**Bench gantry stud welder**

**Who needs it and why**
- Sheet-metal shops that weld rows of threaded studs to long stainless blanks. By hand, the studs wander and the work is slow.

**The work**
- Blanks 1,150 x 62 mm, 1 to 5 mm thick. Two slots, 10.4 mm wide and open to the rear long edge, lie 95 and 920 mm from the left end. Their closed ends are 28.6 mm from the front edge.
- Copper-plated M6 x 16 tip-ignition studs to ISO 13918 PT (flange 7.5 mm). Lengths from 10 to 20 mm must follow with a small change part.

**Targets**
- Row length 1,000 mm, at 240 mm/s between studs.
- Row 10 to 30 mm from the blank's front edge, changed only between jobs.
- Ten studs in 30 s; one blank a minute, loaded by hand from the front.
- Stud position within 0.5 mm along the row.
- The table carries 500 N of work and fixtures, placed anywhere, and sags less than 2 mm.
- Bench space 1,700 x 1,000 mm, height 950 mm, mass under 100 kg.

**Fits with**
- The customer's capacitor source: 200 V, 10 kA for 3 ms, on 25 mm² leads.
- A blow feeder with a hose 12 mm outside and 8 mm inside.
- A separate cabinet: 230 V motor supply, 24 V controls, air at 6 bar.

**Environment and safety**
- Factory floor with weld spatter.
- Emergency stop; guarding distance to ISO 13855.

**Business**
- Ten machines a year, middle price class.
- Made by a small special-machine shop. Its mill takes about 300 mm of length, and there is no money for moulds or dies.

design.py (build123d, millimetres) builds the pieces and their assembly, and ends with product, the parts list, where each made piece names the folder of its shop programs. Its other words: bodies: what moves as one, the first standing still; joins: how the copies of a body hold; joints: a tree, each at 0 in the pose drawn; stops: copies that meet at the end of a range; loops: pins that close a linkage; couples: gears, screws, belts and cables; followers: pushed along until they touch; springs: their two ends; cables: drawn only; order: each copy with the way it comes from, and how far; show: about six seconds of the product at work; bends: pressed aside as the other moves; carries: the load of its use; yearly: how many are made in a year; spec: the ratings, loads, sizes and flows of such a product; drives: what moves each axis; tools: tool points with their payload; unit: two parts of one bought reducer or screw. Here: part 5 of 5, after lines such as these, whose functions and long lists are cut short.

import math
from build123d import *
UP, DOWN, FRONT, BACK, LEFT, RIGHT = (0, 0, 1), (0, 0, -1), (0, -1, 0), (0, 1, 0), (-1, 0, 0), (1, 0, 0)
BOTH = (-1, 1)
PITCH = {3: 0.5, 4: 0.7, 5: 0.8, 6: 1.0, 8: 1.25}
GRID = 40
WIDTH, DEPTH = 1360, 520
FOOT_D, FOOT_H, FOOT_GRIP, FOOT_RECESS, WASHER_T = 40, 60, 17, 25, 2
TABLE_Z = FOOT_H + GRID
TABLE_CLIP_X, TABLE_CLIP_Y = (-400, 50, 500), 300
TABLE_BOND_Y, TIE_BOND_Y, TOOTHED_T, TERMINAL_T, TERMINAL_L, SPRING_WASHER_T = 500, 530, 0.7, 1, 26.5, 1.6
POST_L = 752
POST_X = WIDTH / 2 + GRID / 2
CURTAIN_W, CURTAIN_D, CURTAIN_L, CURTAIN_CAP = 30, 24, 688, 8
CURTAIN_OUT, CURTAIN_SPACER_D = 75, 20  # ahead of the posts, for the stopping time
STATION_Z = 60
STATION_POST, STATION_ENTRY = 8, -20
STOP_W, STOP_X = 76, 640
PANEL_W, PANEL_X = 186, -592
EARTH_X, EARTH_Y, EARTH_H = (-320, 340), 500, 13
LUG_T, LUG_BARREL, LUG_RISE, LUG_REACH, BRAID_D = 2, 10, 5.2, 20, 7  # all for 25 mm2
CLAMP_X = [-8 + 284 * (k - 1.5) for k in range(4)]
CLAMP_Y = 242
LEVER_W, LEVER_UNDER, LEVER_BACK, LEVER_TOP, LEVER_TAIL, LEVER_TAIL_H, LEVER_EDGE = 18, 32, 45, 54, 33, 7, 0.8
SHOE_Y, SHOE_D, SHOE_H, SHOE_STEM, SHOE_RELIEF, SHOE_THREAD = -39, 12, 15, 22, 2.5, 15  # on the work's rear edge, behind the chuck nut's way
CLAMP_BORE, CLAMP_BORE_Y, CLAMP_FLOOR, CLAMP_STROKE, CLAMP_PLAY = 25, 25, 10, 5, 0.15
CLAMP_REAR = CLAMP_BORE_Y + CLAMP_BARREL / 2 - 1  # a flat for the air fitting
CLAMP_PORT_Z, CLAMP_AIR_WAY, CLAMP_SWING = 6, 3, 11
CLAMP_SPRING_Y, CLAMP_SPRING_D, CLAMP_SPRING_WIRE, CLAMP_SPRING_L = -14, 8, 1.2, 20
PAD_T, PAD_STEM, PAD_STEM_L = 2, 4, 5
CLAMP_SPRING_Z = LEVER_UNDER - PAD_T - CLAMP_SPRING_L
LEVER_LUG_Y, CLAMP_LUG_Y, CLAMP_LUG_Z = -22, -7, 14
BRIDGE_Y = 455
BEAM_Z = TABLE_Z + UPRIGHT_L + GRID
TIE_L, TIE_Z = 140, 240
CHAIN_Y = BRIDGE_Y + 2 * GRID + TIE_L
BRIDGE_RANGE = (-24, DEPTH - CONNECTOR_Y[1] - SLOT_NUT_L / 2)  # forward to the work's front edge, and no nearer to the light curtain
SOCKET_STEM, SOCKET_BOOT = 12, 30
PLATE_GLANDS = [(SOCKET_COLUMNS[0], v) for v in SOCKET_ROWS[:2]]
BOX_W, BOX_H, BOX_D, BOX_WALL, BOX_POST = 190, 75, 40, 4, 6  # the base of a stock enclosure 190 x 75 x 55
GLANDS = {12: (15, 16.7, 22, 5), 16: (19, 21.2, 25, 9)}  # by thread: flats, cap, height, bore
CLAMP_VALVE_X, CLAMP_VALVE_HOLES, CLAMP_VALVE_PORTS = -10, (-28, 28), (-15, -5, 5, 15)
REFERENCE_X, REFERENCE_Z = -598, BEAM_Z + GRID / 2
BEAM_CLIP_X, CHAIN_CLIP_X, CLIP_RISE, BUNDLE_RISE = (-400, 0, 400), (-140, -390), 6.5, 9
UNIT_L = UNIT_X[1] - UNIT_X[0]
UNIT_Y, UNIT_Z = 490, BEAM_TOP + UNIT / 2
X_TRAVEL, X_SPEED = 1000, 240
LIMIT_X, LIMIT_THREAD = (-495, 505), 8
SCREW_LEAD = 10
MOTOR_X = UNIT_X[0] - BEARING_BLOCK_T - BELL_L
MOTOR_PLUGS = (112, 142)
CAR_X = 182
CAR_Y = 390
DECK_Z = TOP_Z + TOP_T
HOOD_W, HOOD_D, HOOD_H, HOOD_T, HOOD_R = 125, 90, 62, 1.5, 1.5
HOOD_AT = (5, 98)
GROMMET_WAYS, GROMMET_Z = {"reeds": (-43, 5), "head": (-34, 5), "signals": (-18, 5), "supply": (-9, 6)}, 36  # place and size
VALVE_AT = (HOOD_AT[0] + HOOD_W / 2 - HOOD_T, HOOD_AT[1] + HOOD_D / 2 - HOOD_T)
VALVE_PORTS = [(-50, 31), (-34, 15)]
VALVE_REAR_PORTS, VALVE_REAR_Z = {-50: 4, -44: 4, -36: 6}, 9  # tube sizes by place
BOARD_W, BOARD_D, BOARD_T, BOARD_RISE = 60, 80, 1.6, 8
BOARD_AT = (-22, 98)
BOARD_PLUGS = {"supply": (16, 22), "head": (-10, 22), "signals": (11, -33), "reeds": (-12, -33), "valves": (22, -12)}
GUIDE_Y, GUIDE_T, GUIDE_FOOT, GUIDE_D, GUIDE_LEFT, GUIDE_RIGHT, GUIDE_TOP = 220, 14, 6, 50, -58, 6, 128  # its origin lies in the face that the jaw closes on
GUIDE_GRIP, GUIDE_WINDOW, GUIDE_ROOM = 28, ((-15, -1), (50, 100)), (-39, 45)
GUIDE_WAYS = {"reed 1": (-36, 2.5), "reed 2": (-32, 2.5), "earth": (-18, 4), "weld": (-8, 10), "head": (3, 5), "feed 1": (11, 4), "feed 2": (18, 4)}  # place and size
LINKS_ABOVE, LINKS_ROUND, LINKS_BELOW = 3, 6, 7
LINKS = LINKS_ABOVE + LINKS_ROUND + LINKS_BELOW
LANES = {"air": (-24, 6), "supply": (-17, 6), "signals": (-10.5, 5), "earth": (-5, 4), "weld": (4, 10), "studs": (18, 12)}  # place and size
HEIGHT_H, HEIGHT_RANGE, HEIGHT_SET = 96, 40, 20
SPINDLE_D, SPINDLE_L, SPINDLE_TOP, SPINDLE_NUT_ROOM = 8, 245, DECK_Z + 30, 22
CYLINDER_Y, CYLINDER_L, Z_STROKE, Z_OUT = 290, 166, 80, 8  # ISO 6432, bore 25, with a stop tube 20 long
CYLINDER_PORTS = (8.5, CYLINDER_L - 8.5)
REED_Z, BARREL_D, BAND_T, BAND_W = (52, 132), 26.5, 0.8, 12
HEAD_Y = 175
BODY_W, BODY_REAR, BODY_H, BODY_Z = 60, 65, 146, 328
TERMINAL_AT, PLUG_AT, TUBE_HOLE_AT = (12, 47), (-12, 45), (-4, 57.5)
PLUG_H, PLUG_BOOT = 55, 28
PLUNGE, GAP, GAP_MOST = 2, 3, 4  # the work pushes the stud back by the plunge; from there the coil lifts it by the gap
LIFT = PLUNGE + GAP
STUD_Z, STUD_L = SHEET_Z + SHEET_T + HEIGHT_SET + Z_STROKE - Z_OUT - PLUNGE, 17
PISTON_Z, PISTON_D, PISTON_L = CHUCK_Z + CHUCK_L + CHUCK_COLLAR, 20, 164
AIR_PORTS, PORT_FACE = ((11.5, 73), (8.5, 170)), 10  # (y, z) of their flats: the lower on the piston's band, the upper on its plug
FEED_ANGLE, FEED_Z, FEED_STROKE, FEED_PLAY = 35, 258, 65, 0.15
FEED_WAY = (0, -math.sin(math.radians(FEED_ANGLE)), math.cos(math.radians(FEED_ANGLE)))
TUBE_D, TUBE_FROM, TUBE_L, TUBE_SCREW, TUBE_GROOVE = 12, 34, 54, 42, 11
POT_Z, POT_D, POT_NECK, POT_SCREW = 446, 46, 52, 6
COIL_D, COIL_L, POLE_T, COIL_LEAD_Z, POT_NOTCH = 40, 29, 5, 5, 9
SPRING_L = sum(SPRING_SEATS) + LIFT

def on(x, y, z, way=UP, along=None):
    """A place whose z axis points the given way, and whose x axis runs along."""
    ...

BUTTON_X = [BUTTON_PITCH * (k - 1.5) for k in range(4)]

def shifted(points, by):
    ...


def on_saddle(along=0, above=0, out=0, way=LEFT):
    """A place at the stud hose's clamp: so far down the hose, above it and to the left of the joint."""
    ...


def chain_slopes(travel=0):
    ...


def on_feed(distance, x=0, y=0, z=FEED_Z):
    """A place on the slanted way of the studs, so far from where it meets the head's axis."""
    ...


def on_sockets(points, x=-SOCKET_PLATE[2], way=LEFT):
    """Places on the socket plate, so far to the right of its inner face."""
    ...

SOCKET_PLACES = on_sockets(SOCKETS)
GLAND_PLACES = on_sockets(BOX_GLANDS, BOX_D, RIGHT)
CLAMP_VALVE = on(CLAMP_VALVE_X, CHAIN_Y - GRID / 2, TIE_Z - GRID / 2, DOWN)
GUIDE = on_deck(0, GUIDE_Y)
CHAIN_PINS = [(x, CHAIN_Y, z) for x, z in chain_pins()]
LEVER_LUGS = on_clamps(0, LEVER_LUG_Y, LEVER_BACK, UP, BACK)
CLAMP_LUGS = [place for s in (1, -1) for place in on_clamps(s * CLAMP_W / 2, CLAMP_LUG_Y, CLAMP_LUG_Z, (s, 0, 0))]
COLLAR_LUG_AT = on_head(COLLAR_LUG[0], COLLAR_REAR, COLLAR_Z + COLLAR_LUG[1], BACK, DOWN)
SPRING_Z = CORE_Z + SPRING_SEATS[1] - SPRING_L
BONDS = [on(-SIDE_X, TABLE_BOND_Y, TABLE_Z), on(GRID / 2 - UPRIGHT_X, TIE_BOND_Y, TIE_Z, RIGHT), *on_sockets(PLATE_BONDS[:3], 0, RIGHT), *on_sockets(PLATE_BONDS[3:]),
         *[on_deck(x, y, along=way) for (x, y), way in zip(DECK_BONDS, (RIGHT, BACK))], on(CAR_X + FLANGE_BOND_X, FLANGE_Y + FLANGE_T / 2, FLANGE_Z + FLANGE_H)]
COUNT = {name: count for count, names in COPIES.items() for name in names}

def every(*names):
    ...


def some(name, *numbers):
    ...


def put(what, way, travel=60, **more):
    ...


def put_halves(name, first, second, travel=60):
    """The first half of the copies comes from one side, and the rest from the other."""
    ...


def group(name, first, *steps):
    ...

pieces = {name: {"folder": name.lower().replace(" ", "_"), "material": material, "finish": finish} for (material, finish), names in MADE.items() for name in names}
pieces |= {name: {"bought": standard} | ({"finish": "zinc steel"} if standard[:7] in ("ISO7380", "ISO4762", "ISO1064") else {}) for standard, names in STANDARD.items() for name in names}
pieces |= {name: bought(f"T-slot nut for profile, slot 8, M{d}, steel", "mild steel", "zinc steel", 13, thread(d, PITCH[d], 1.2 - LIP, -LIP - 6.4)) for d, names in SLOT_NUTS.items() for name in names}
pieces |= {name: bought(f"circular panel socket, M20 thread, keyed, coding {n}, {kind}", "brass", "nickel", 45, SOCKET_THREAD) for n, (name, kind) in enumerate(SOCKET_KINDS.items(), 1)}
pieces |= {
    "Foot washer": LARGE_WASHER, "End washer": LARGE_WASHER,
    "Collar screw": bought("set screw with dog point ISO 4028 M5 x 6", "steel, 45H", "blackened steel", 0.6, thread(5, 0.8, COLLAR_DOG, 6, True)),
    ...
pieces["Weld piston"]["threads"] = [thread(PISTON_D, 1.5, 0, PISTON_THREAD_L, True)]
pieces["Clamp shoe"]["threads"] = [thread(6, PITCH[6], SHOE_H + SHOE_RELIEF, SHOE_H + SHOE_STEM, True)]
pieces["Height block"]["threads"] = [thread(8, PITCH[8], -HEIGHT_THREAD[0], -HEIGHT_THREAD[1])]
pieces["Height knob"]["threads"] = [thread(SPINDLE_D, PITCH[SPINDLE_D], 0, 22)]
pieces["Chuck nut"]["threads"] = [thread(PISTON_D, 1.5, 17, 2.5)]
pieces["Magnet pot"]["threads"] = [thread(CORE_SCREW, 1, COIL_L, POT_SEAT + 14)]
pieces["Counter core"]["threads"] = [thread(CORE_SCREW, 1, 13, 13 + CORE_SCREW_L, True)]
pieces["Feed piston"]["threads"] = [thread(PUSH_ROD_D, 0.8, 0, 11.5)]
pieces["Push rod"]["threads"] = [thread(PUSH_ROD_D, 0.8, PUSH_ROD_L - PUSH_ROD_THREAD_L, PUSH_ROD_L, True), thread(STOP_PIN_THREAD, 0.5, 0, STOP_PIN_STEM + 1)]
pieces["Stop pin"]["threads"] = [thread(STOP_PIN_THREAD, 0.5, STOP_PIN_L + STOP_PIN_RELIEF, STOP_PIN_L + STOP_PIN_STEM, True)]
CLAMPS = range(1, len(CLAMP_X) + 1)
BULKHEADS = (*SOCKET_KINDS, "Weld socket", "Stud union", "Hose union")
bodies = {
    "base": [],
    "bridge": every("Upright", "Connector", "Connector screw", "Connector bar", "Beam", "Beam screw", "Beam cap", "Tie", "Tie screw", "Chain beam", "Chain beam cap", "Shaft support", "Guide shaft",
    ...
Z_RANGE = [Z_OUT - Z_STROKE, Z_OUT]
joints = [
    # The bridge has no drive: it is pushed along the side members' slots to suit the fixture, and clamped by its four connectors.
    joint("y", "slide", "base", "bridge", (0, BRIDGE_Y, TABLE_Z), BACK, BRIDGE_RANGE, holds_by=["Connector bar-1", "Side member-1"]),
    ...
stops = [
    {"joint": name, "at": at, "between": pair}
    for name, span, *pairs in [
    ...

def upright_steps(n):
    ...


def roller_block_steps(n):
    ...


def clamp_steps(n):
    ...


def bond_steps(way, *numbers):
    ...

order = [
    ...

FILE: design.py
    put("Post", UP), put("Curtain nut", UP, POST_L), put("Post cap", UP),
    # Fixture and clamps. In use the work goes in from the front, over the strip and under the open shoes
    put("Underlay", UP), put("Stop strip", UP), put("Strip screw", UP), put("Locating pin", UP), put("Workpiece", UP),
    put("Clamp body", UP), put("Clamp washer", UP), put("Clamp screw", UP), put("Clamp spring", UP),
    *[step for n in CLAMPS for step in clamp_steps(n)],
    put("Clamp pivot", RIGHT), put("Pivot screw", UP), *put_halves("Clamp lug", RIGHT, LEFT), *put_halves("Clamp lug screw", RIGHT, LEFT), put("Clamp fitting", BACK),
    put("Earth post", UP), *[put(some("Earth lug", k, k + 1), UP) for k in (1, 3, 5)], put("Earth screw", UP),
    # Bridge
    *upright_steps(1), *upright_steps(2),
    group("bridge", every("Beam"), put(every("Support nut", "Axis nut", "Reference switch") + some("Cable clip", 4, 5, 6), RIGHT, WIDTH), put("Reference screw", FRONT),
          *put_halves("Shaft support", UP, DOWN), *put_halves("Support screw", UP, DOWN), put("Guide shaft", RIGHT, WIDTH), *put_halves("Shaft screw", UP, DOWN),
          put("@upright 1", LEFT), put("@upright 2", RIGHT), put("Chain beam", RIGHT, WIDTH + 10), put(every("Fixed end nut", "Bundle clip") + some("Cable clip", 7, 8), RIGHT, WIDTH),
          put("Clamp valve nut", RIGHT, WIDTH), put("Clamp valve", DOWN), put("Clamp valve screw", DOWN),
          *put_halves("Beam cap", LEFT, RIGHT), *put_halves("Chain beam cap", LEFT, RIGHT)),
    put("@bridge", BACK, 130), put(some("End plate", 3, 4), BACK), put("End washer", BACK), put("End screw", BACK),
    *bond_steps(UP, 1), *bond_steps(RIGHT, 2),
    # Carriage and X unit
    roller_block_steps(1), roller_block_steps(2),
    group("carriage plate", every("Carriage plate"), put("Reference flag", BACK), put("Flag screw", BACK)),
    put("@roller block 1", UP), put("@carriage plate", FRONT), put(some("Roller block dowel", 1, 2), FRONT), put(some("Roller block screw", 1, 2, 3), BACK, 80),
    {"put": ["@roller block 2"], "path": [(0, 0, -100), (0, 400, 0)]}, put(some("Roller block dowel", 3, 4), FRONT),
    {"put": some("Roller block screw", 4, 5, 6), "path": [(0, 120, 0), (0, 0, 300)]},
    group("screw", every("Ball screw", "Ball nut"), put("Nut housing", RIGHT, 500), put("Flange screw", LEFT), put("End buffer", RIGHT, 100),
          put(every("Floating inner ring", "Floating outer ring"), RIGHT), put("Circlip", RIGHT)),
    group("fixed end", every("Bearing block"), put("Buffer", RIGHT), put("Bearing shim", LEFT)),

    group("x unit", every("Axis profile"), *put_halves("Sealing lip", RIGHT, RIGHT, UNIT_L + 10), put("@screw", RIGHT, UNIT_L + 80), put("@fixed end", LEFT, 160), put("Bearing block screw", LEFT),
          *[put([f"Fixed inner ring-{k}", f"Fixed outer ring-{k}"], LEFT, 80) for k in (1, 2)], put("Shaft nut", LEFT), put("End block", RIGHT), put("End block screw", RIGHT),
          put("Coupling housing", LEFT), put("Housing screw", LEFT, 100), put("Coupling", LEFT), put(every("Motor", "Motor shaft"), LEFT), put("Motor screw", LEFT, 200),
          put("Coupling screw", UP), put("Grease plug", FRONT), put("Limit switch", BACK)),
    put("@x unit", UP, 120), put("Axis screw", BACK), put("Motor plug", DOWN),
    put("Fin shim", UP), put("Top plate", UP), put("Top screw", UP), put("Fin screw", UP), *bond_steps(UP, 7, 8),
    # Height setting and Z slide
    group("column", every("Column block"), put("Height rod", DOWN, 100), *put_halves("Rod screw", LEFT, RIGHT), put("Spindle", UP, SPINDLE_L), put("Height knob", UP),
          put("Height knob screw", BACK), put("Spindle nut-1", DOWN, 100), put("Height block", DOWN, 110), put("Spindle nut-2", DOWN), put("Gib screw", RIGHT), put("Lock lever", RIGHT)),
    put("@column", FRONT), put("Column screw", FRONT, 80),
    put("Slide base", FRONT), put("Slide screw", FRONT), put("Rail", FRONT), put("Rail screw", FRONT), put("Runner", UP, 130), put("Slide block", FRONT), put("Runner screw", FRONT),
    *bond_steps(UP, 9),
    group("cylinder", every("Cylinder", "Cylinder rod"), put("Cylinder plate", DOWN, 80), put("Cylinder nut", DOWN), put("Rod nut", DOWN), put("Throttle", LEFT),
          put("Reed switch", FRONT), {"put": every("Reed band"), "in_place": "tied"}),
    put("@cylinder", UP, 80), put("Cylinder plate screw", UP),
    # Welding head
    group("plunger", every("Feed piston"), put("Feed seal", UP), put("Push rod", DOWN), put("Stop pin", DOWN)),
    group("armature", every("Piston plug"), put("Armature seal", DOWN), put("Armature", UP), put("Armature screw", UP), put("Residual shim", UP)),
    group("piston", every("Weld piston"), put("Rod seal", DOWN, 80), put("Gland", DOWN, 80), put("Gland screw", LEFT), put("@plunger", UP, 220), put("@armature", UP), put("Cross pin", LEFT)),
    group("chuck", every("Chuck"), {"put": every("Garter spring"), "in_place": "opened"}, put("Guide sleeve", UP)),  # the spring is laid round the groove, and its ends are screwed together
    group("magnet", every("Magnet pot"), put("Counter core", DOWN, 90), put("Friction ring", UP)),
    group("head", every("Head body"), put("Ball bush-1", DOWN, 80), put("Ball bush-2", DOWN), put("Collar", BACK, 100), put("@piston", DOWN, 140), put("Collar screw", BACK),
          put("Collar clamp screw", BACK, 80), put("Piston fitting", BACK), put("Collar lug", BACK), put("Collar lug screw", BACK),
          put("Pole ring", UP), put("Lift coil", UP), put("Plunge spring", UP), put("@magnet", UP), *put_halves("Pot screw", LEFT, RIGHT),
          put("Lift knob", UP), put("Lift knob screw", LEFT), put(every("Weld plug", "Control plug", "Control boot"), UP), put("Nose", DOWN, 130), put("Nose screw", DOWN, 90),
          put("Feed tube", FEED_WAY), put("Tube screw", LEFT), put("Stud sensor", FEED_WAY), put("@chuck", DOWN), put("Chuck nut", DOWN),
          put("Spatter screen", FRONT), *put_halves("Screen screw", LEFT, RIGHT), put("Insulator", BACK), put("Body screw", BACK)),
    put("@head", FRONT), put("Insulator screw", FRONT, 130), put("Head cover", UP, 240), *put_halves("Cover screw", LEFT, RIGHT), put("Stud", DOWN, 30),
    # Valves, board, chain and sockets
    put("Hose guide", UP), put("Guide screw", UP, 150), put("Guide jaw", FRONT), put("Hose saddle", LEFT), *put_halves("Guide nut", BACK, RIGHT, 10), *put_halves("Guide bolt", FRONT, LEFT),
    put(every("Valve terminal", "Board spacer"), UP), put("Head board", UP), put(every("Valve screw", "Board screw"), UP),
    put("Cable grommet", UP), put("Valve hood", UP, 80), put("Hood screw", BACK, 30), put("Valve elbow", RIGHT),
    # The chain comes snapped together and is laid in as one length
    put(every("Fixed end", "Moving end"), UP), *[{"put": [name], "in_place": "opened"} for name in every("Chain link")], put(every("Moving end screw", "Fixed end screw"), UP),
    group("socket box", every("Socket box"), put("Box gland", RIGHT)),
    group("sockets", every("Socket plate"), put(every(*BULKHEADS, "Motor gland"), LEFT), put("Socket nut", RIGHT), *bond_steps(RIGHT, 3, 4, 5), *bond_steps(LEFT, 6),
          put("@socket box", RIGHT), put("Box screw", LEFT)),
    put("@sockets", LEFT), put("Socket plate screw", LEFT),
    # Light curtain and buttons
    put("Curtain spacer", FRONT, 80),
    *[put([f"Curtain {name}-{n}" for name in ("housing", "window", "optics")], FRONT) for n in (1, 2)], put("Curtain screw", FRONT, 120), put("Curtain plug", DOWN, 30),
    group("stop base", every("Stop base"), put("Cable gland-1", BACK)), group("panel base", every("Panel base"), put("Cable gland-2", BACK)),
    put(some("End plate", 1, 2), FRONT), put("@stop base", FRONT), put("@panel base", FRONT), put(every("Station screw", "Panel screw"), FRONT),
    put(every("Stop lid", "Stop switch", "Mushroom"), FRONT), put(every("Panel lid", "Bezel", "Push button", "Key", "Selector", "Label frame", "Label"), FRONT), put("Lid screw", FRONT),
]


def run(body, *points):
    return [(body, Vector(p)) for p in points]


def run_on_carriage(body, *points):
    return [(body, Vector(CAR_X + x, y, z)) for x, y, z in points]


def line(d, finish, *runs):
    """A cable or hose through the points of its runs; it follows the circle through each point and its neighbours, but keeps a long leg straight."""
    points = [point for part in runs for point in part]
    legs = [b - a for (_, a), (_, b) in zip(points, points[1:])]
    ways = [(a / a.dot(a) + b / b.dot(b) if 0.4 < a.length / b.length < 2.5 else a + b).normalized() for a, b in zip(legs[:1] + legs, legs + legs[-1:])]
    return {"d": d, "finish": finish, "through": [[body, tuple(p), tuple(way)] for (body, p), way in zip(points, ways)]}


def run_on_head(body, *points):
    return run_on_carriage(body, *[(x, HEAD_Y + y, z) for x, y, z in points])


def into(place, start, straight=15):
    """The last straight of a line that runs down a place's axis, and ends so far out on it."""
    return run("bridge", *[(place * on(0, 0, start + out)).position for out in (straight, 0)])


def to_gland(number):
    return into(GLAND_PLACES[number - 1], GLANDS[12][2], 8)


def to_socket(number, boot=0):
    return into(SOCKET_PLACES[number - 1], -SOCKET_STEM - boot, boot - 45)


def tails(gland, size, socket):
    """A cable's sleeved cores, from its gland across the middle of the box to their socket."""
    mouth, inner = [(gland * on(0, 0, z)).position for z in (GLANDS[size][2], -8)]
    back = (SOCKET_PLACES[socket - 1] * on(0, 0, -SOCKET_STEM)).position
    start, end = [Vector((BOX_D - WIDTH) / 2, p.Y, p.Z) for p in (inner, back)]
    bends = [p + (q - p).normalized() * 12 for p, q in ((start, end), (end, start)) if p != q]
    return line(4, "grey plastic", run("bridge", mouth, inner, *bends, back))


def from_bond(number, body="bridge"):
    return run(body, *[(BONDS[number - 1] * on(TERMINAL_L + x, 0, 3.5)).position for x in (0, 8)])


def from_lug(body, place, straight):
    return run(body, *[(place * on(LUG_REACH + x, 0, LUG_RISE)).position for x in (0, straight)])


def to_board(plug, aside=0):
    x, y = shifted([BOARD_PLUGS[plug]], BOARD_AT)[0]
    top = DECK_Z + BOARD_RISE + BOARD_T
    grommet = [(HOOD_AT[0] + GROMMET_WAYS[plug][0] + aside, CAR_Y + HOOD_AT[1] + HOOD_D / 2 + out, DECK_Z + GROMMET_Z) for out in (5, -5) if plug in GROMMET_WAYS]
    return run_on_carriage("carriage", *grommet, *[(x, CAR_Y + y + 18, DECK_Z + GROMMET_Z)] * bool(grommet and y < BOARD_AT[1]), (x, CAR_Y + y, top + 8), (x, CAR_Y + y, top))


def through_chain(name, *down):
    """From the carriage down the energy chain, in a lane of its own and gripped at both ends, along the chain beam and down over its front edge."""
    lane = LANES[name][0]
    middles = [(Vector(a) + Vector(b)) / 2 + (0, lane, 0) for a, b in zip(CHAIN_PINS, CHAIN_PINS[1:])]
    y, z = CHAIN_Y + lane, TIE_Z + GRID / 2 + BUNDLE_RISE
    fixed, moving = [[Vector(CHAIN_PINS[k]) + (-x, lane, 0) for x in (4, 16, 28)] for k in (0, -1)]
    return (run("carriage", *moving[::-1]) + [(f"link {k + 1}", p) for k, p in enumerate(middles)][::-1]
            + run("bridge", *fixed, *[(x, y, z) for x in (-90, *CHAIN_CLIP_X, -430 - lane)], (-495 - 1.5 * lane, 615, z - 3), *down))


def through_guide(name):
    """Down a line's way in the hose guide, where the jaw grips it."""
    return run("carriage", *[(GUIDE * on(GUIDE_WAYS[name][0], 0, GUIDE_TOP + z)).position for z in (3, -GUIDE_GRIP / 2, -GUIDE_GRIP - 3)])


def under_table(aside):
    return [(x, TABLE_CLIP_Y + aside, FOOT_H - CLIP_RISE) for x in (540, *TABLE_CLIP_X[::-1], -430)]


def under_chain_beam(aside):
    y, z = CHAIN_Y - GRID / 2 + aside, TIE_Z - GRID / 2 - CLIP_RISE
    return [(CLAMP_VALVE_X - 38, y, z - 3), *[(x, y, z) for x in (-100, *CHAIN_CLIP_X, -440)]]


def out_of_station(x):
    return [(x, y, STATION_Z + STATION_ENTRY) for y in (-26, 0, 24)]


def in_wrap(wrap, x, out=0):
    """Along a spiral wrap, so far beside its middle and so far toward the outside of its bow."""
    hub = (wrap[0][1] + wrap[-1][1]) / 2
    return [(body, p + (x, 0, 0) + (p - hub).normalized() * out) for body, p in wrap]


HEAD_WRAP = run_on_carriage("head", (0, 233, 613), (0, 241, 640), (0, 252, 667), (0, 294, 729)) + run_on_carriage("carriage", (0, 434, 808), (-4, 505, 814), (-10, 570, 788), (-15, 605, 730), (-16, 608, 657))
SLIDE_WRAP = run_on_carriage("slide", (-24, 286, 680), (-22, 312, 755)) + run_on_carriage("carriage", (-22, 376, 783), (-22, 443, 773), (-22, 511, 725), (-22, 560, 670))
REED_WRAP = SLIDE_WRAP[-1:] + run_on_carriage("carriage", (-30, 592, 638), (-34, 609, 608))
RETURN_WAYS = [
    [(-450, 345, 130), (-438, 400, 135), (-410, 465, 130)], [(-133, 365, 135), (-80, 440, 138), (-120, 494, 138)],
    [(150, 355, 133), (198, 415, 138), (250, 482, 130)], [(440, 345, 128), (500, 400, 135), (470, 480, 125)],
]
CLAMP_AIR_WAYS = [
    [(-420, 400, 112), (-316, 470, 128), (-190, 490, 150), (-116, 540, 198)], [(-138, 400, 112), (-120, 460, 150), (-70, 540, 200)],
    [(168, 390, 118), (238, 480, 116), (243, 516, 160), (197, 522, 190), (100, 545, 201)], [(385, 385, 116), (275, 465, 114), (246, 516, 164), (197, 526, 194), (105, 550, 205)],
]


def braid(first, second, finish, *beyond, aside=(0, 0, 0)):
    """25 mm2 of fine strands in a sleeve; it joins the ends of two runs that point the same way by a half circle, whose middle may lean aside."""
    (_, start), (_, a), (body, b) = *first, second[-1]
    bow = (a + b) / 2 + (a - start).normalized() * (a - b).length / 2 + aside
    return line(BRAID_D, finish, first, [(body, bow)], second[::-1], *beyond)


def clamp_lines(n, x):
    side = BOTH[(n - 1) % 2]
    post = Vector(EARTH_X[(n - 1) // 2] + 22 * side, EARTH_Y, TABLE_Z + EARTH_H + 8.2 + side)
    port = Vector(x, CLAMP_Y + CLAMP_REAR + 15, TABLE_Z + CLAMP_PORT_Z)
    outlet = (CLAMP_VALVE * on(CLAMP_VALVE_PORTS[n - 1], 23, 9.5)).position
    return [
        braid(from_lug(f"clamp lever {n}", LEVER_LUGS[n - 1], CLAMP_LUG_Y - LEVER_LUG_Y + 1), from_lug("base", CLAMP_LUGS[n - 1], 1), "#dcd6d4 plastic", aside=(9, 0, 4)),
        line(10, "black rubber", from_lug("base", CLAMP_LUGS[n - 1 + len(CLAMPS)], 35), run("base", *RETURN_WAYS[n - 1], post + (20 * side, 0, 0), post)),
        line(4, "black plastic", run("base", port, port + (0, 20, 0), *CLAMP_AIR_WAYS[n - 1]), run("bridge", outlet - (0, 25, 0), outlet)),
    ]


# Supplies, all from the control cabinet, which is left out; they end at the socket plate, where each line has a gland, socket or union of its own:
#   servo driver, 230 V, 1.2 A rated, 3.6 A peak -> motor socket -> orange cable, 3 phases and protective earth -> motor; it has no brake, as its axis is level
#   protective earth, bolted to the plate, with no plug -> 4 mm2 to screws of their own on the table, the bridge, the carriage and the head's slide; main switch and 16 A fuse are in the cabinet
#   the driver's encoder input, 5 V 0.2 A -> encoder socket -> grey cable -> encoder
#   24 V 10 A control supply and the controller's inputs and outputs:
#     sensor socket -> both limit switches and the reference switch, 10 mA each
#     control socket -> 2 x 1 mm2 and 7 x 0.25 mm2 through the chain -> head board -> lift coil 8 A for 50 ms and stud sensor by the head's control plug; Z and feed valves 42 mA each; both reed switches
#       the board's 2 A resettable fuse lets the pulse pass, and trips within 10 s if the coil stays on; the coil has a thermal cut-out too
#       the valves have a supply core of their own, from a 0.5 A fuse and the safety relay's instant contact
#     curtain sockets -> light curtain, sender and receiver; stop socket -> stop button (2 NC) and button panel
#     valve socket -> clamp valve, two coils of 42 mA
#   The stop button and the curtain open the safety relay. At once it blocks the weld thyristor's gate, drops the charger's contactor, whose NC contacts dump the bank through a resistor,
#     and takes the driver's enable and the valves' supply away. The coil hangs on a delayed contact, so that a lifted stud falls only when the bank is empty; the clamp valve is bistable, so the clamps stay shut.
#   capacitor bank, 200 V, 10 kA for 3 ms, earthed only at the table -> thyristor -> weld socket 3 -> 25 mm2 through the chain -> weld plug -> braid -> collar -> piston -> chuck -> stud -> work
#     -> clamp shoes -> levers -> braids -> clamp bodies -> return leads -> earth posts -> weld sockets 1 and 2; every lead, braid and lug of this circuit is 25 mm2
#   air, 6 bar -> one union to the valve terminal, through the chain, and one to the clamp valve; studs from the feeder -> stud union -> through the chain -> feed tube
cables = [
    line(22, "#1f6fd6 plastic", HEAD_WRAP),
    line(15, "#1f6fd6 plastic", SLIDE_WRAP),
    line(9, "#1f6fd6 plastic", REED_WRAP),
    # Weld current
    line(10, "#b98a78 plastic", run_on_head("head", (*TERMINAL_AT, BODY_Z + BODY_H + 70), (*TERMINAL_AT, BODY_Z + BODY_H + 85)), in_wrap(HEAD_WRAP, 5),
         through_guide("weld"), run_on_carriage("carriage", (-8, 626, 537), (4, 664, 507)), through_chain("weld", (-528, 608, 200), (-556, 622, 136)), to_socket(12, SOCKET_BOOT)),
    braid(from_lug("piston", COLLAR_LUG_AT, 4), run_on_head("head", (14, 60, 410), (14, 60, 379), (14, 60, 375)), "copper",
          run_on_head("head", (*TERMINAL_AT, 454), (*TERMINAL_AT, BODY_Z + BODY_H - 16))),
    *[cable for n, x in zip(CLAMPS, CLAMP_X) for cable in clamp_lines(n, x)],
    *[line(10, "black rubber", run("base", (x, EARTH_Y + 22, 118.2), (x, EARTH_Y + 32, 118.2), (x - 25, y + 25, 85), (x - 90, y, 66), (-460, y, 66), (-550, end, 104)), to_socket(socket, SOCKET_BOOT))
      for x, y, end, socket in zip(EARTH_X, (532, 544), (533, 556), (9, 10))],
    # Studs
    line(TUBE_D, "#d9dbc0 plastic", run("head", *[on_feed(TUBE_FROM + TUBE_L + s, CAR_X, HEAD_Y).position for s in (0, 15, 42)]),
         run_on_carriage("head", (-6, 68, 430), (-42, 60, 536), (-60, 72, 600), (-72, 110, 662)),  # it bows to the left, and stays 115 behind the light curtain at every setting of the bridge
         run_on_carriage("carriage", (-62, 190, 718), (-42, 317, 728), (-48, 450, 687), (-56, 556, 636)),
         run("carriage", *[(GUIDE * on_saddle(along)).position for along in (-15, 0, 15)]), run_on_carriage("carriage", (-44, 686, 538), (-8, 699, 507)),
         through_chain("studs", (-546, 590, 200), (-570, 590, 140)), to_socket(11)),
    # Air
    line(6, "#1f6fd6 plastic", run_on_carriage("carriage", (30, 531, 485), (30, 560, 485), (27, 630, 497)), through_chain("air", (-485, 612, 205), (-545, 652, 132)), to_socket(13)),
    line(6, "#1f6fd6 plastic", run("bridge", *under_chain_beam(-5), (-485, 660, 190), (-550, 690, 130)), to_socket(14)),
    *[line(6, "#1f6fd6 plastic", run_on_carriage("slide", (-26, CYLINDER_Y, DECK_Z + z + 19), (-26, CYLINDER_Y, DECK_Z + z + 29), *past), in_wrap(SLIDE_WRAP, 3.2 * s),
           run_on_carriage("carriage", (10, 578, 600 + 6 * s), (62, 572 - 8 * s, 550), (77, 545 - 8 * s, DECK_Z + port_z + 4), (77, CAR_Y + VALVE_AT[1] + port_y + 19, DECK_Z + port_z)))
      for s, z, past, (port_y, port_z) in zip(BOTH, CYLINDER_PORTS, ([(-38, CYLINDER_Y, 625)], []), VALVE_PORTS[::-1])],
    *[line(4, "black plastic", run_on_head("piston", (0, y + 15, PISTON_Z + z), (0, 38, PISTON_Z + z)), run_on_head("head", *way, (x, TUBE_HOLE_AT[1], 455), (x, TUBE_HOLE_AT[1], 480), (x, 62, 560)),
           in_wrap(HEAD_WRAP, -3, 6 * s), through_guide(f"feed {n}"), run_on_carriage("carriage", (port + 64, 604, 532), (port + 66, 560, 486), (port + 66, 531, 485)))
      for n, s, (y, z), x, way, port in zip((1, 2), BOTH, AIR_PORTS, (-1.9, -6.1), ([(-2, 56, 330), (-2, 57.5, 346)], [(-6, 53, 423)]), VALVE_REAR_PORTS)],
    # Head board
    line(6, "grey plastic", to_board("supply")[::-1], run_on_carriage("carriage", (18, 588, 502), (20, 638, 499)), through_chain("supply", (-500, 620, 214), (-560, 654, 195)), to_gland(5)),
    line(5, "grey plastic", to_board("signals")[::-1], run_on_carriage("carriage", (11, 588, 502), (13, 642, 499)), through_chain("signals", (-515, 620, 222), (-560, 625, 197)), to_gland(4)),
    line(5, "grey plastic", run_on_head("head", *[(*PLUG_AT, BODY_Z + BODY_H + PLUG_H + z) for z in (0, PLUG_BOOT, PLUG_BOOT + 8)]), in_wrap(HEAD_WRAP, -6),
         through_guide("head"), run_on_carriage("carriage", (0, 603, 533), (-22, 574, 513)), to_board("head")),
    *[line(1.6, finish, run_on_head("head", *[(s, y, POT_Z + COIL_LEAD_Z) for y in (COIL_D / 2, 26, 32)], (s - 9, 43, 452), (PLUG_AT[0] + s, PLUG_AT[1], BODY_Z + BODY_H - 12)))
      for s, finish in zip(BOTH, ("red plastic", "black plastic"))],
    line(2, "white plastic", run_on_head("head", (9, -50, 330), (26, -44, 310), (41, -8, 303), (30, 36, 304), (0, 60, 308), (-6.5, 58, 326), (-6.5, 58, 345), (-15, 52, 400), (*PLUG_AT, 450),
                                         (*PLUG_AT, BODY_Z + BODY_H - 12))),
    *[line(2.5, "black plastic", run_on_carriage("slide", (0, CYLINDER_Y - 17, DECK_Z + z + 13), (-2, CYLINDER_Y - 18, DECK_Z + z + 25), (-14, CYLINDER_Y - 16, DECK_Z + z + 45)),
           in_wrap(SLIDE_WRAP, 0, 5 * s), in_wrap(REED_WRAP[1:], 1.5 * s), through_guide(f"reed {n}")[1:], run_on_carriage("carriage", (2 * s - 34, 604, 533), (1.5 * s - 37, 572, 513)),
           to_board("reeds", 1.25 * s)) for n, s, z in zip((1, 2), BOTH, REED_Z)],
    line(3, "black plastic", run_on_carriage("carriage", (26, 476, 524), (12, 476, 522)), to_board("valves")),
    # Bridge
    *[line(d, finish, run("bridge", (MOTOR_X - x, UNIT_Y, 330), (MOTOR_X - x, UNIT_Y, 290), way), into(place, GLANDS[16][2], 10))
      for d, finish, x, way, place in zip((9, 7), ("#e8641c plastic", "grey plastic"), MOTOR_PLUGS, ((-762, 512, 216), (-785, 510, 192)), on_sockets(PLATE_GLANDS))],
    *[line(4, "black plastic", run("bridge", (x, UNIT_Y + 56, UNIT_Z), (x, UNIT_Y + 64, UNIT_Z), (x - 4, UNIT_Y + 80, 400), (x - 30, 516, 345 + 3 * s),
                                   *[(at, BRIDGE_Y + GRID + CLIP_RISE, BEAM_Z - GRID / 2 + 3 * s) for at in (x - 55, *BEAM_CLIP_X[::-1], -570) if at < x], (-590, 514, 320), (-588, y, 225)),
           to_gland(gland)) for s, x, y, gland in zip(BOTH, LIMIT_X, (550, 580), (2, 3))],
    line(3, "black plastic", run("bridge", (REFERENCE_X - 28, 417, 375), (-638, 413, 374), (-646, 408, 355), (-630, 412, 290), (-606, 470, 255), (-596, 516, 208)), to_gland(1)),
    line(4, "black plastic", run("bridge", *under_chain_beam(5), (-500, 668, 206), (-565, 662, 166)), to_gland(10)),
    # In the socket box
    *[tails(gland, 16, socket) for gland, socket in zip(on_sockets(PLATE_GLANDS), (1, 2))],
    *[tails(gland, 12, socket) for gland, socket in zip(GLAND_PLACES, (3, 3, 3, 4, 4, 5, 6, 7, 7, 8))],
    # Protective earth
    *[line(4, "#9fbf2a plastic", *runs) for runs in (
        (from_bond(1, "base"), run("base", (-570, 514, 104), (-585, 545, 96)), run("bridge", (-620, 640, 98), (-640, 730, 120), (-660, 752, 140)), from_bond(3)[::-1]),
        (from_bond(2), run("bridge", (-628, 625, 214), (-628, 715, 206), (-654, 753, 190)), from_bond(5)[::-1]),
        (from_bond(7, "carriage"), through_chain("earth", (-535, 622, 226), (-575, 680, 203), (-625, 740, 172), (-658, 752, 166)), from_bond(4)[::-1]),
        (from_bond(8, "carriage"), run_on_carriage("carriage", (-50, 600, 494), (-22, 606, 532)), through_guide("earth")[::-1], in_wrap(HEAD_WRAP, 2, 8.5)[::-1],
         run_on_carriage("head", (12, 244, 550), (19, 256, 492)), from_bond(9, "head")[::-1]),
    )],
    # Light curtain and buttons, under the table
    *[line(6, "#e8841c plastic", run("base", *[(s * POST_X, -CURTAIN_OUT - CURTAIN_D / 2, z) for z in (80, 62)], (s * 698, -68, 40), (s * 696, -20, 32), (s * 694, 22, 32), (s * 668, 120, 48), *way), to_gland(gland))
      for s, gland, way in ((-1, 6, [(-545, 400, 52), (-548, 535, 54), (-580, 535, 140)]), (1, 7, [(620, 260, 52), *under_table(-5), (-500, 400, 52), (-535, 555, 54), (-580, 566, 140)]))],
    line(5, "grey plastic", run("base", *out_of_station(STOP_X), (652, 60, 40), (655, 140, 42), (626, 268, 50), *under_table(5), (-490, 400, 52), (-520, 590, 56), (-584, 634, 140)),
         to_gland(9)),
    line(5, "grey plastic", run("base", *out_of_station(PANEL_X), (-585, 60, 42), (-530, 400, 52), (-532, 575, 56), (-586, 602, 143)), to_gland(8)),
    *[line(1.5, "blue plastic", run("base", out_of_station(PANEL_X)[0], (PANEL_X + x / 2, -30, 38), (PANEL_X + x, -30, 44.5))) for x in BUTTON_X],
]


def run_to(start, end, step=40):
    moves = []
    for x in range(start, end, step if end > start else -step):
        x += step if end > start else -step
        turns = [now - drawn for now, drawn in zip(chain_slopes(x), chain_slopes())]
        bends = {f"chain {k + 1}": round(b - a, 2) for k, (a, b) in enumerate(zip([0] + turns, turns)) if k - LINKS_BELOW not in (0, 2)}
        moves.append({"move": {"x": x, **bends}, "seconds": step / X_SPEED, "steady": True})
    return moves


WELD = [
    {"move": {"z": Z_RANGE[0] + PLUNGE}, "seconds": 0.4},
    {"move": {"z": Z_RANGE[0], "lift": PLUNGE}, "seconds": 0.1},
    {"move": {"lift": LIFT}, "seconds": 0.1},
    {"move": {"lift": PLUNGE}, "seconds": 0.1},
    {"move": {"z": Z_RANGE[1], "lift": 0, "feed": FEED_STROKE}, "seconds": 0.45},
    {"move": {"feed": 0}, "seconds": 0.2},
]

product = {
    "name": "Bench gantry stud welder",
    "yearly": 10,
    "pieces": pieces,
    "bodies": bodies,
    # Set screws, the push rod, the armature and all screws in the head also get thread-locker, which isn't listed
    "joins": [
        *[[f"{cap}-{n}", f"{profile}-{n if COUNT.get(profile) else 1}", "press"] for n in (1, 2)
          for cap, profile in (("Post cap", "Post"), ("Beam cap", "Beam"), ("Chain beam cap", "Chain beam"), ("Ball bush", "Head body"))],
        *[[part, f"Clamp lever-{n}", "press"] for n in CLAMPS for part in some("Spring pad", n) + some("Pivot bush", n, n + len(CLAMPS))],
        *[[dowel, "Carriage plate-1", "press"] for dowel in every("Roller block dowel")],
        *[[clip, profile, "clamp"] for clip, profile in zip(every("Cable clip", "Bundle clip"), ["Table plank-2"] * 3 + ["Beam-1"] * 3 + ["Chain beam-1"] * 4)],
        ["Buffer-1", "Bearing block-1", "glue"], ["End buffer-1", "End block-1", "glue"], ["Collar-1", "Weld piston-1", "clamp"],
        ["Reed band-1", "Cylinder-1", "clamp"], ["Reed band-2", "Cylinder-1", "clamp"], ["Stud sensor-1", "Feed tube-1", "clamp"],
        ["Residual shim-1", "Armature-1", "glue"], ["Workpiece-1", "Underlay-1", "rests"],
    ],
    "joints": joints,
    "stops": stops,
    "couples": [
        {"follows": "x screw", "drive": "x", "ratio": -360 / SCREW_LEAD, "between": ["Ball screw-1", "Ball nut-1"], "unit": True},
        {"follows": "height", "drive": "height spindle", "ratio": -PITCH[8] / 360, "between": ["Height block-1", "Spindle-1"]},
    ],
    "followers": [{"joint": f"clamp {n}", "between": [f"Clamp lever-{n}", f"Clamp piston-{n}"], "toward": 1} for n in CLAMPS],
    "springs": [
        {"copy": "Plunge spring-1", "from": ["piston", (CAR_X, HEAD_Y, SPRING_Z)], "to": ["core", (CAR_X, HEAD_Y, SPRING_Z + SPRING_L)]},
        *[{"copy": f"Clamp spring-{n}", "from": ["base", (x, CLAMP_Y + CLAMP_SPRING_Y, TABLE_Z + CLAMP_SPRING_Z)],
           "to": [f"clamp lever {n}", (x, CLAMP_Y + CLAMP_SPRING_Y, TABLE_Z + LEVER_UNDER - PAD_T)]} for n, x in zip(CLAMPS, CLAMP_X)],
    ],
    "bends": [[lip, "Nut housing-1"] for lip in every("Sealing lip")],
    "loops": [{"between": [f"link {LINKS}", "carriage"], "at": CHAIN_PINS[-1], "axis": FRONT}],
    "drives": [
        {"joint": "x", "by": ["Motor-1", "Motor shaft-1"], "rated": 390, "peak": 1100, "speed": X_SPEED, "brake": False},  # 0.7 N m on a lead of 10, at 90%
        {"joint": "z", "by": ["Cylinder-1", "Cylinder rod-1"], "rated": 170, "peak": 247, "speed": 250},  # air drives: peak at 6 bar on the smaller face, rated at 70%
        {"joint": "lift", "by": ["Lift coil-1", "Armature-1"], "rated": 55, "peak": 70, "speed": 600},
        {"joint": "feed", "by": ["Weld piston-1", "Feed piston-1"], "rated": 98, "peak": 109, "speed": 400},  # it works downward: 121 N at 6 bar, less the seals' drag
        *[{"joint": f"clamp piston {n}", "by": [f"Clamp body-{n}", f"Clamp piston-{n}"], "rated": 205, "peak": 295, "speed": 40} for n in CLAMPS],
    ],
    # Tooled for M6 x 16. M6 studs from 10 to 20 long take only their own stop pin; other sizes, up to M8 x 40, take their own tube, nose, piston, sleeve and chuck
    "tools": [{"on": "Chuck-1", "at": (CAR_X, HEAD_Y, STUD_Z), "payload_kg": 0.02}],
    "cables": cables,
    "order": order,
    "show": [
        # Bridge and height are set to the work once for a job, by hand and with their clamps slackened
        {"move": {"y": BRIDGE_RANGE[0], "lock": 90, **{f"clamp piston {n}": -CLAMP_STROKE for n in CLAMPS}}, "seconds": 0.4},
        {"move": {"y": 0, "height spindle": 360 * HEIGHT_SET / PITCH[8]}, "seconds": 0.8},
        {"move": {"lock": 0, **{f"clamp piston {n}": 0 for n in CLAMPS}}, "seconds": 0.3},
        *run_to(0, 80), *WELD, *run_to(80, -440), *WELD,
    ],
    "carries": [{"on": every("Front member", "Table plank"), "newtons": 500}],
    "spec": {
        "grams": 82500,
        "volts": 230,  # the servo motor; all else runs on 24
        "work": [
            {"drive": "z", "by": "fluid", "out": "z", "travel": Z_STROKE, "newtons": 45, "rated": 247},
            {"drive": "feed", "by": "fluid", "out": "feed", "travel": FEED_STROKE, "newtons": 80, "rated": 121},
            {"drive": "clamp piston 1", "by": "fluid", "out": "clamp 1", "travel": 8, "newtons": -120 * SHOE_Y, "rated": 295},  # 120 N at the shoe
        ],
        "flows": [
            {"of": "air", "bar": 6, "in": (CLAMP_X[0], CLAMP_Y + CLAMP_REAR + 12, TABLE_Z + CLAMP_PORT_Z), "out": (CLAMP_X[0], CLAMP_Y + CLAMP_BORE_Y, TABLE_Z + CLAMP_FLOOR + 2), "bore": 2},
            {"of": "air", "bar": 6, "in": (CAR_X, HEAD_Y + 21, PISTON_Z + AIR_PORTS[1][1]), "out": (CAR_X, HEAD_Y, PISTON_Z + PISTON_L - 40), "bore": 2},
        ],
        "loads": [{"in": "Clamp body-1", "bar": 6}, {"in": "Weld piston-1", "bar": 6}, {"on": "Chuck-1", "newtons": 295, "way": UP}],
    },
}
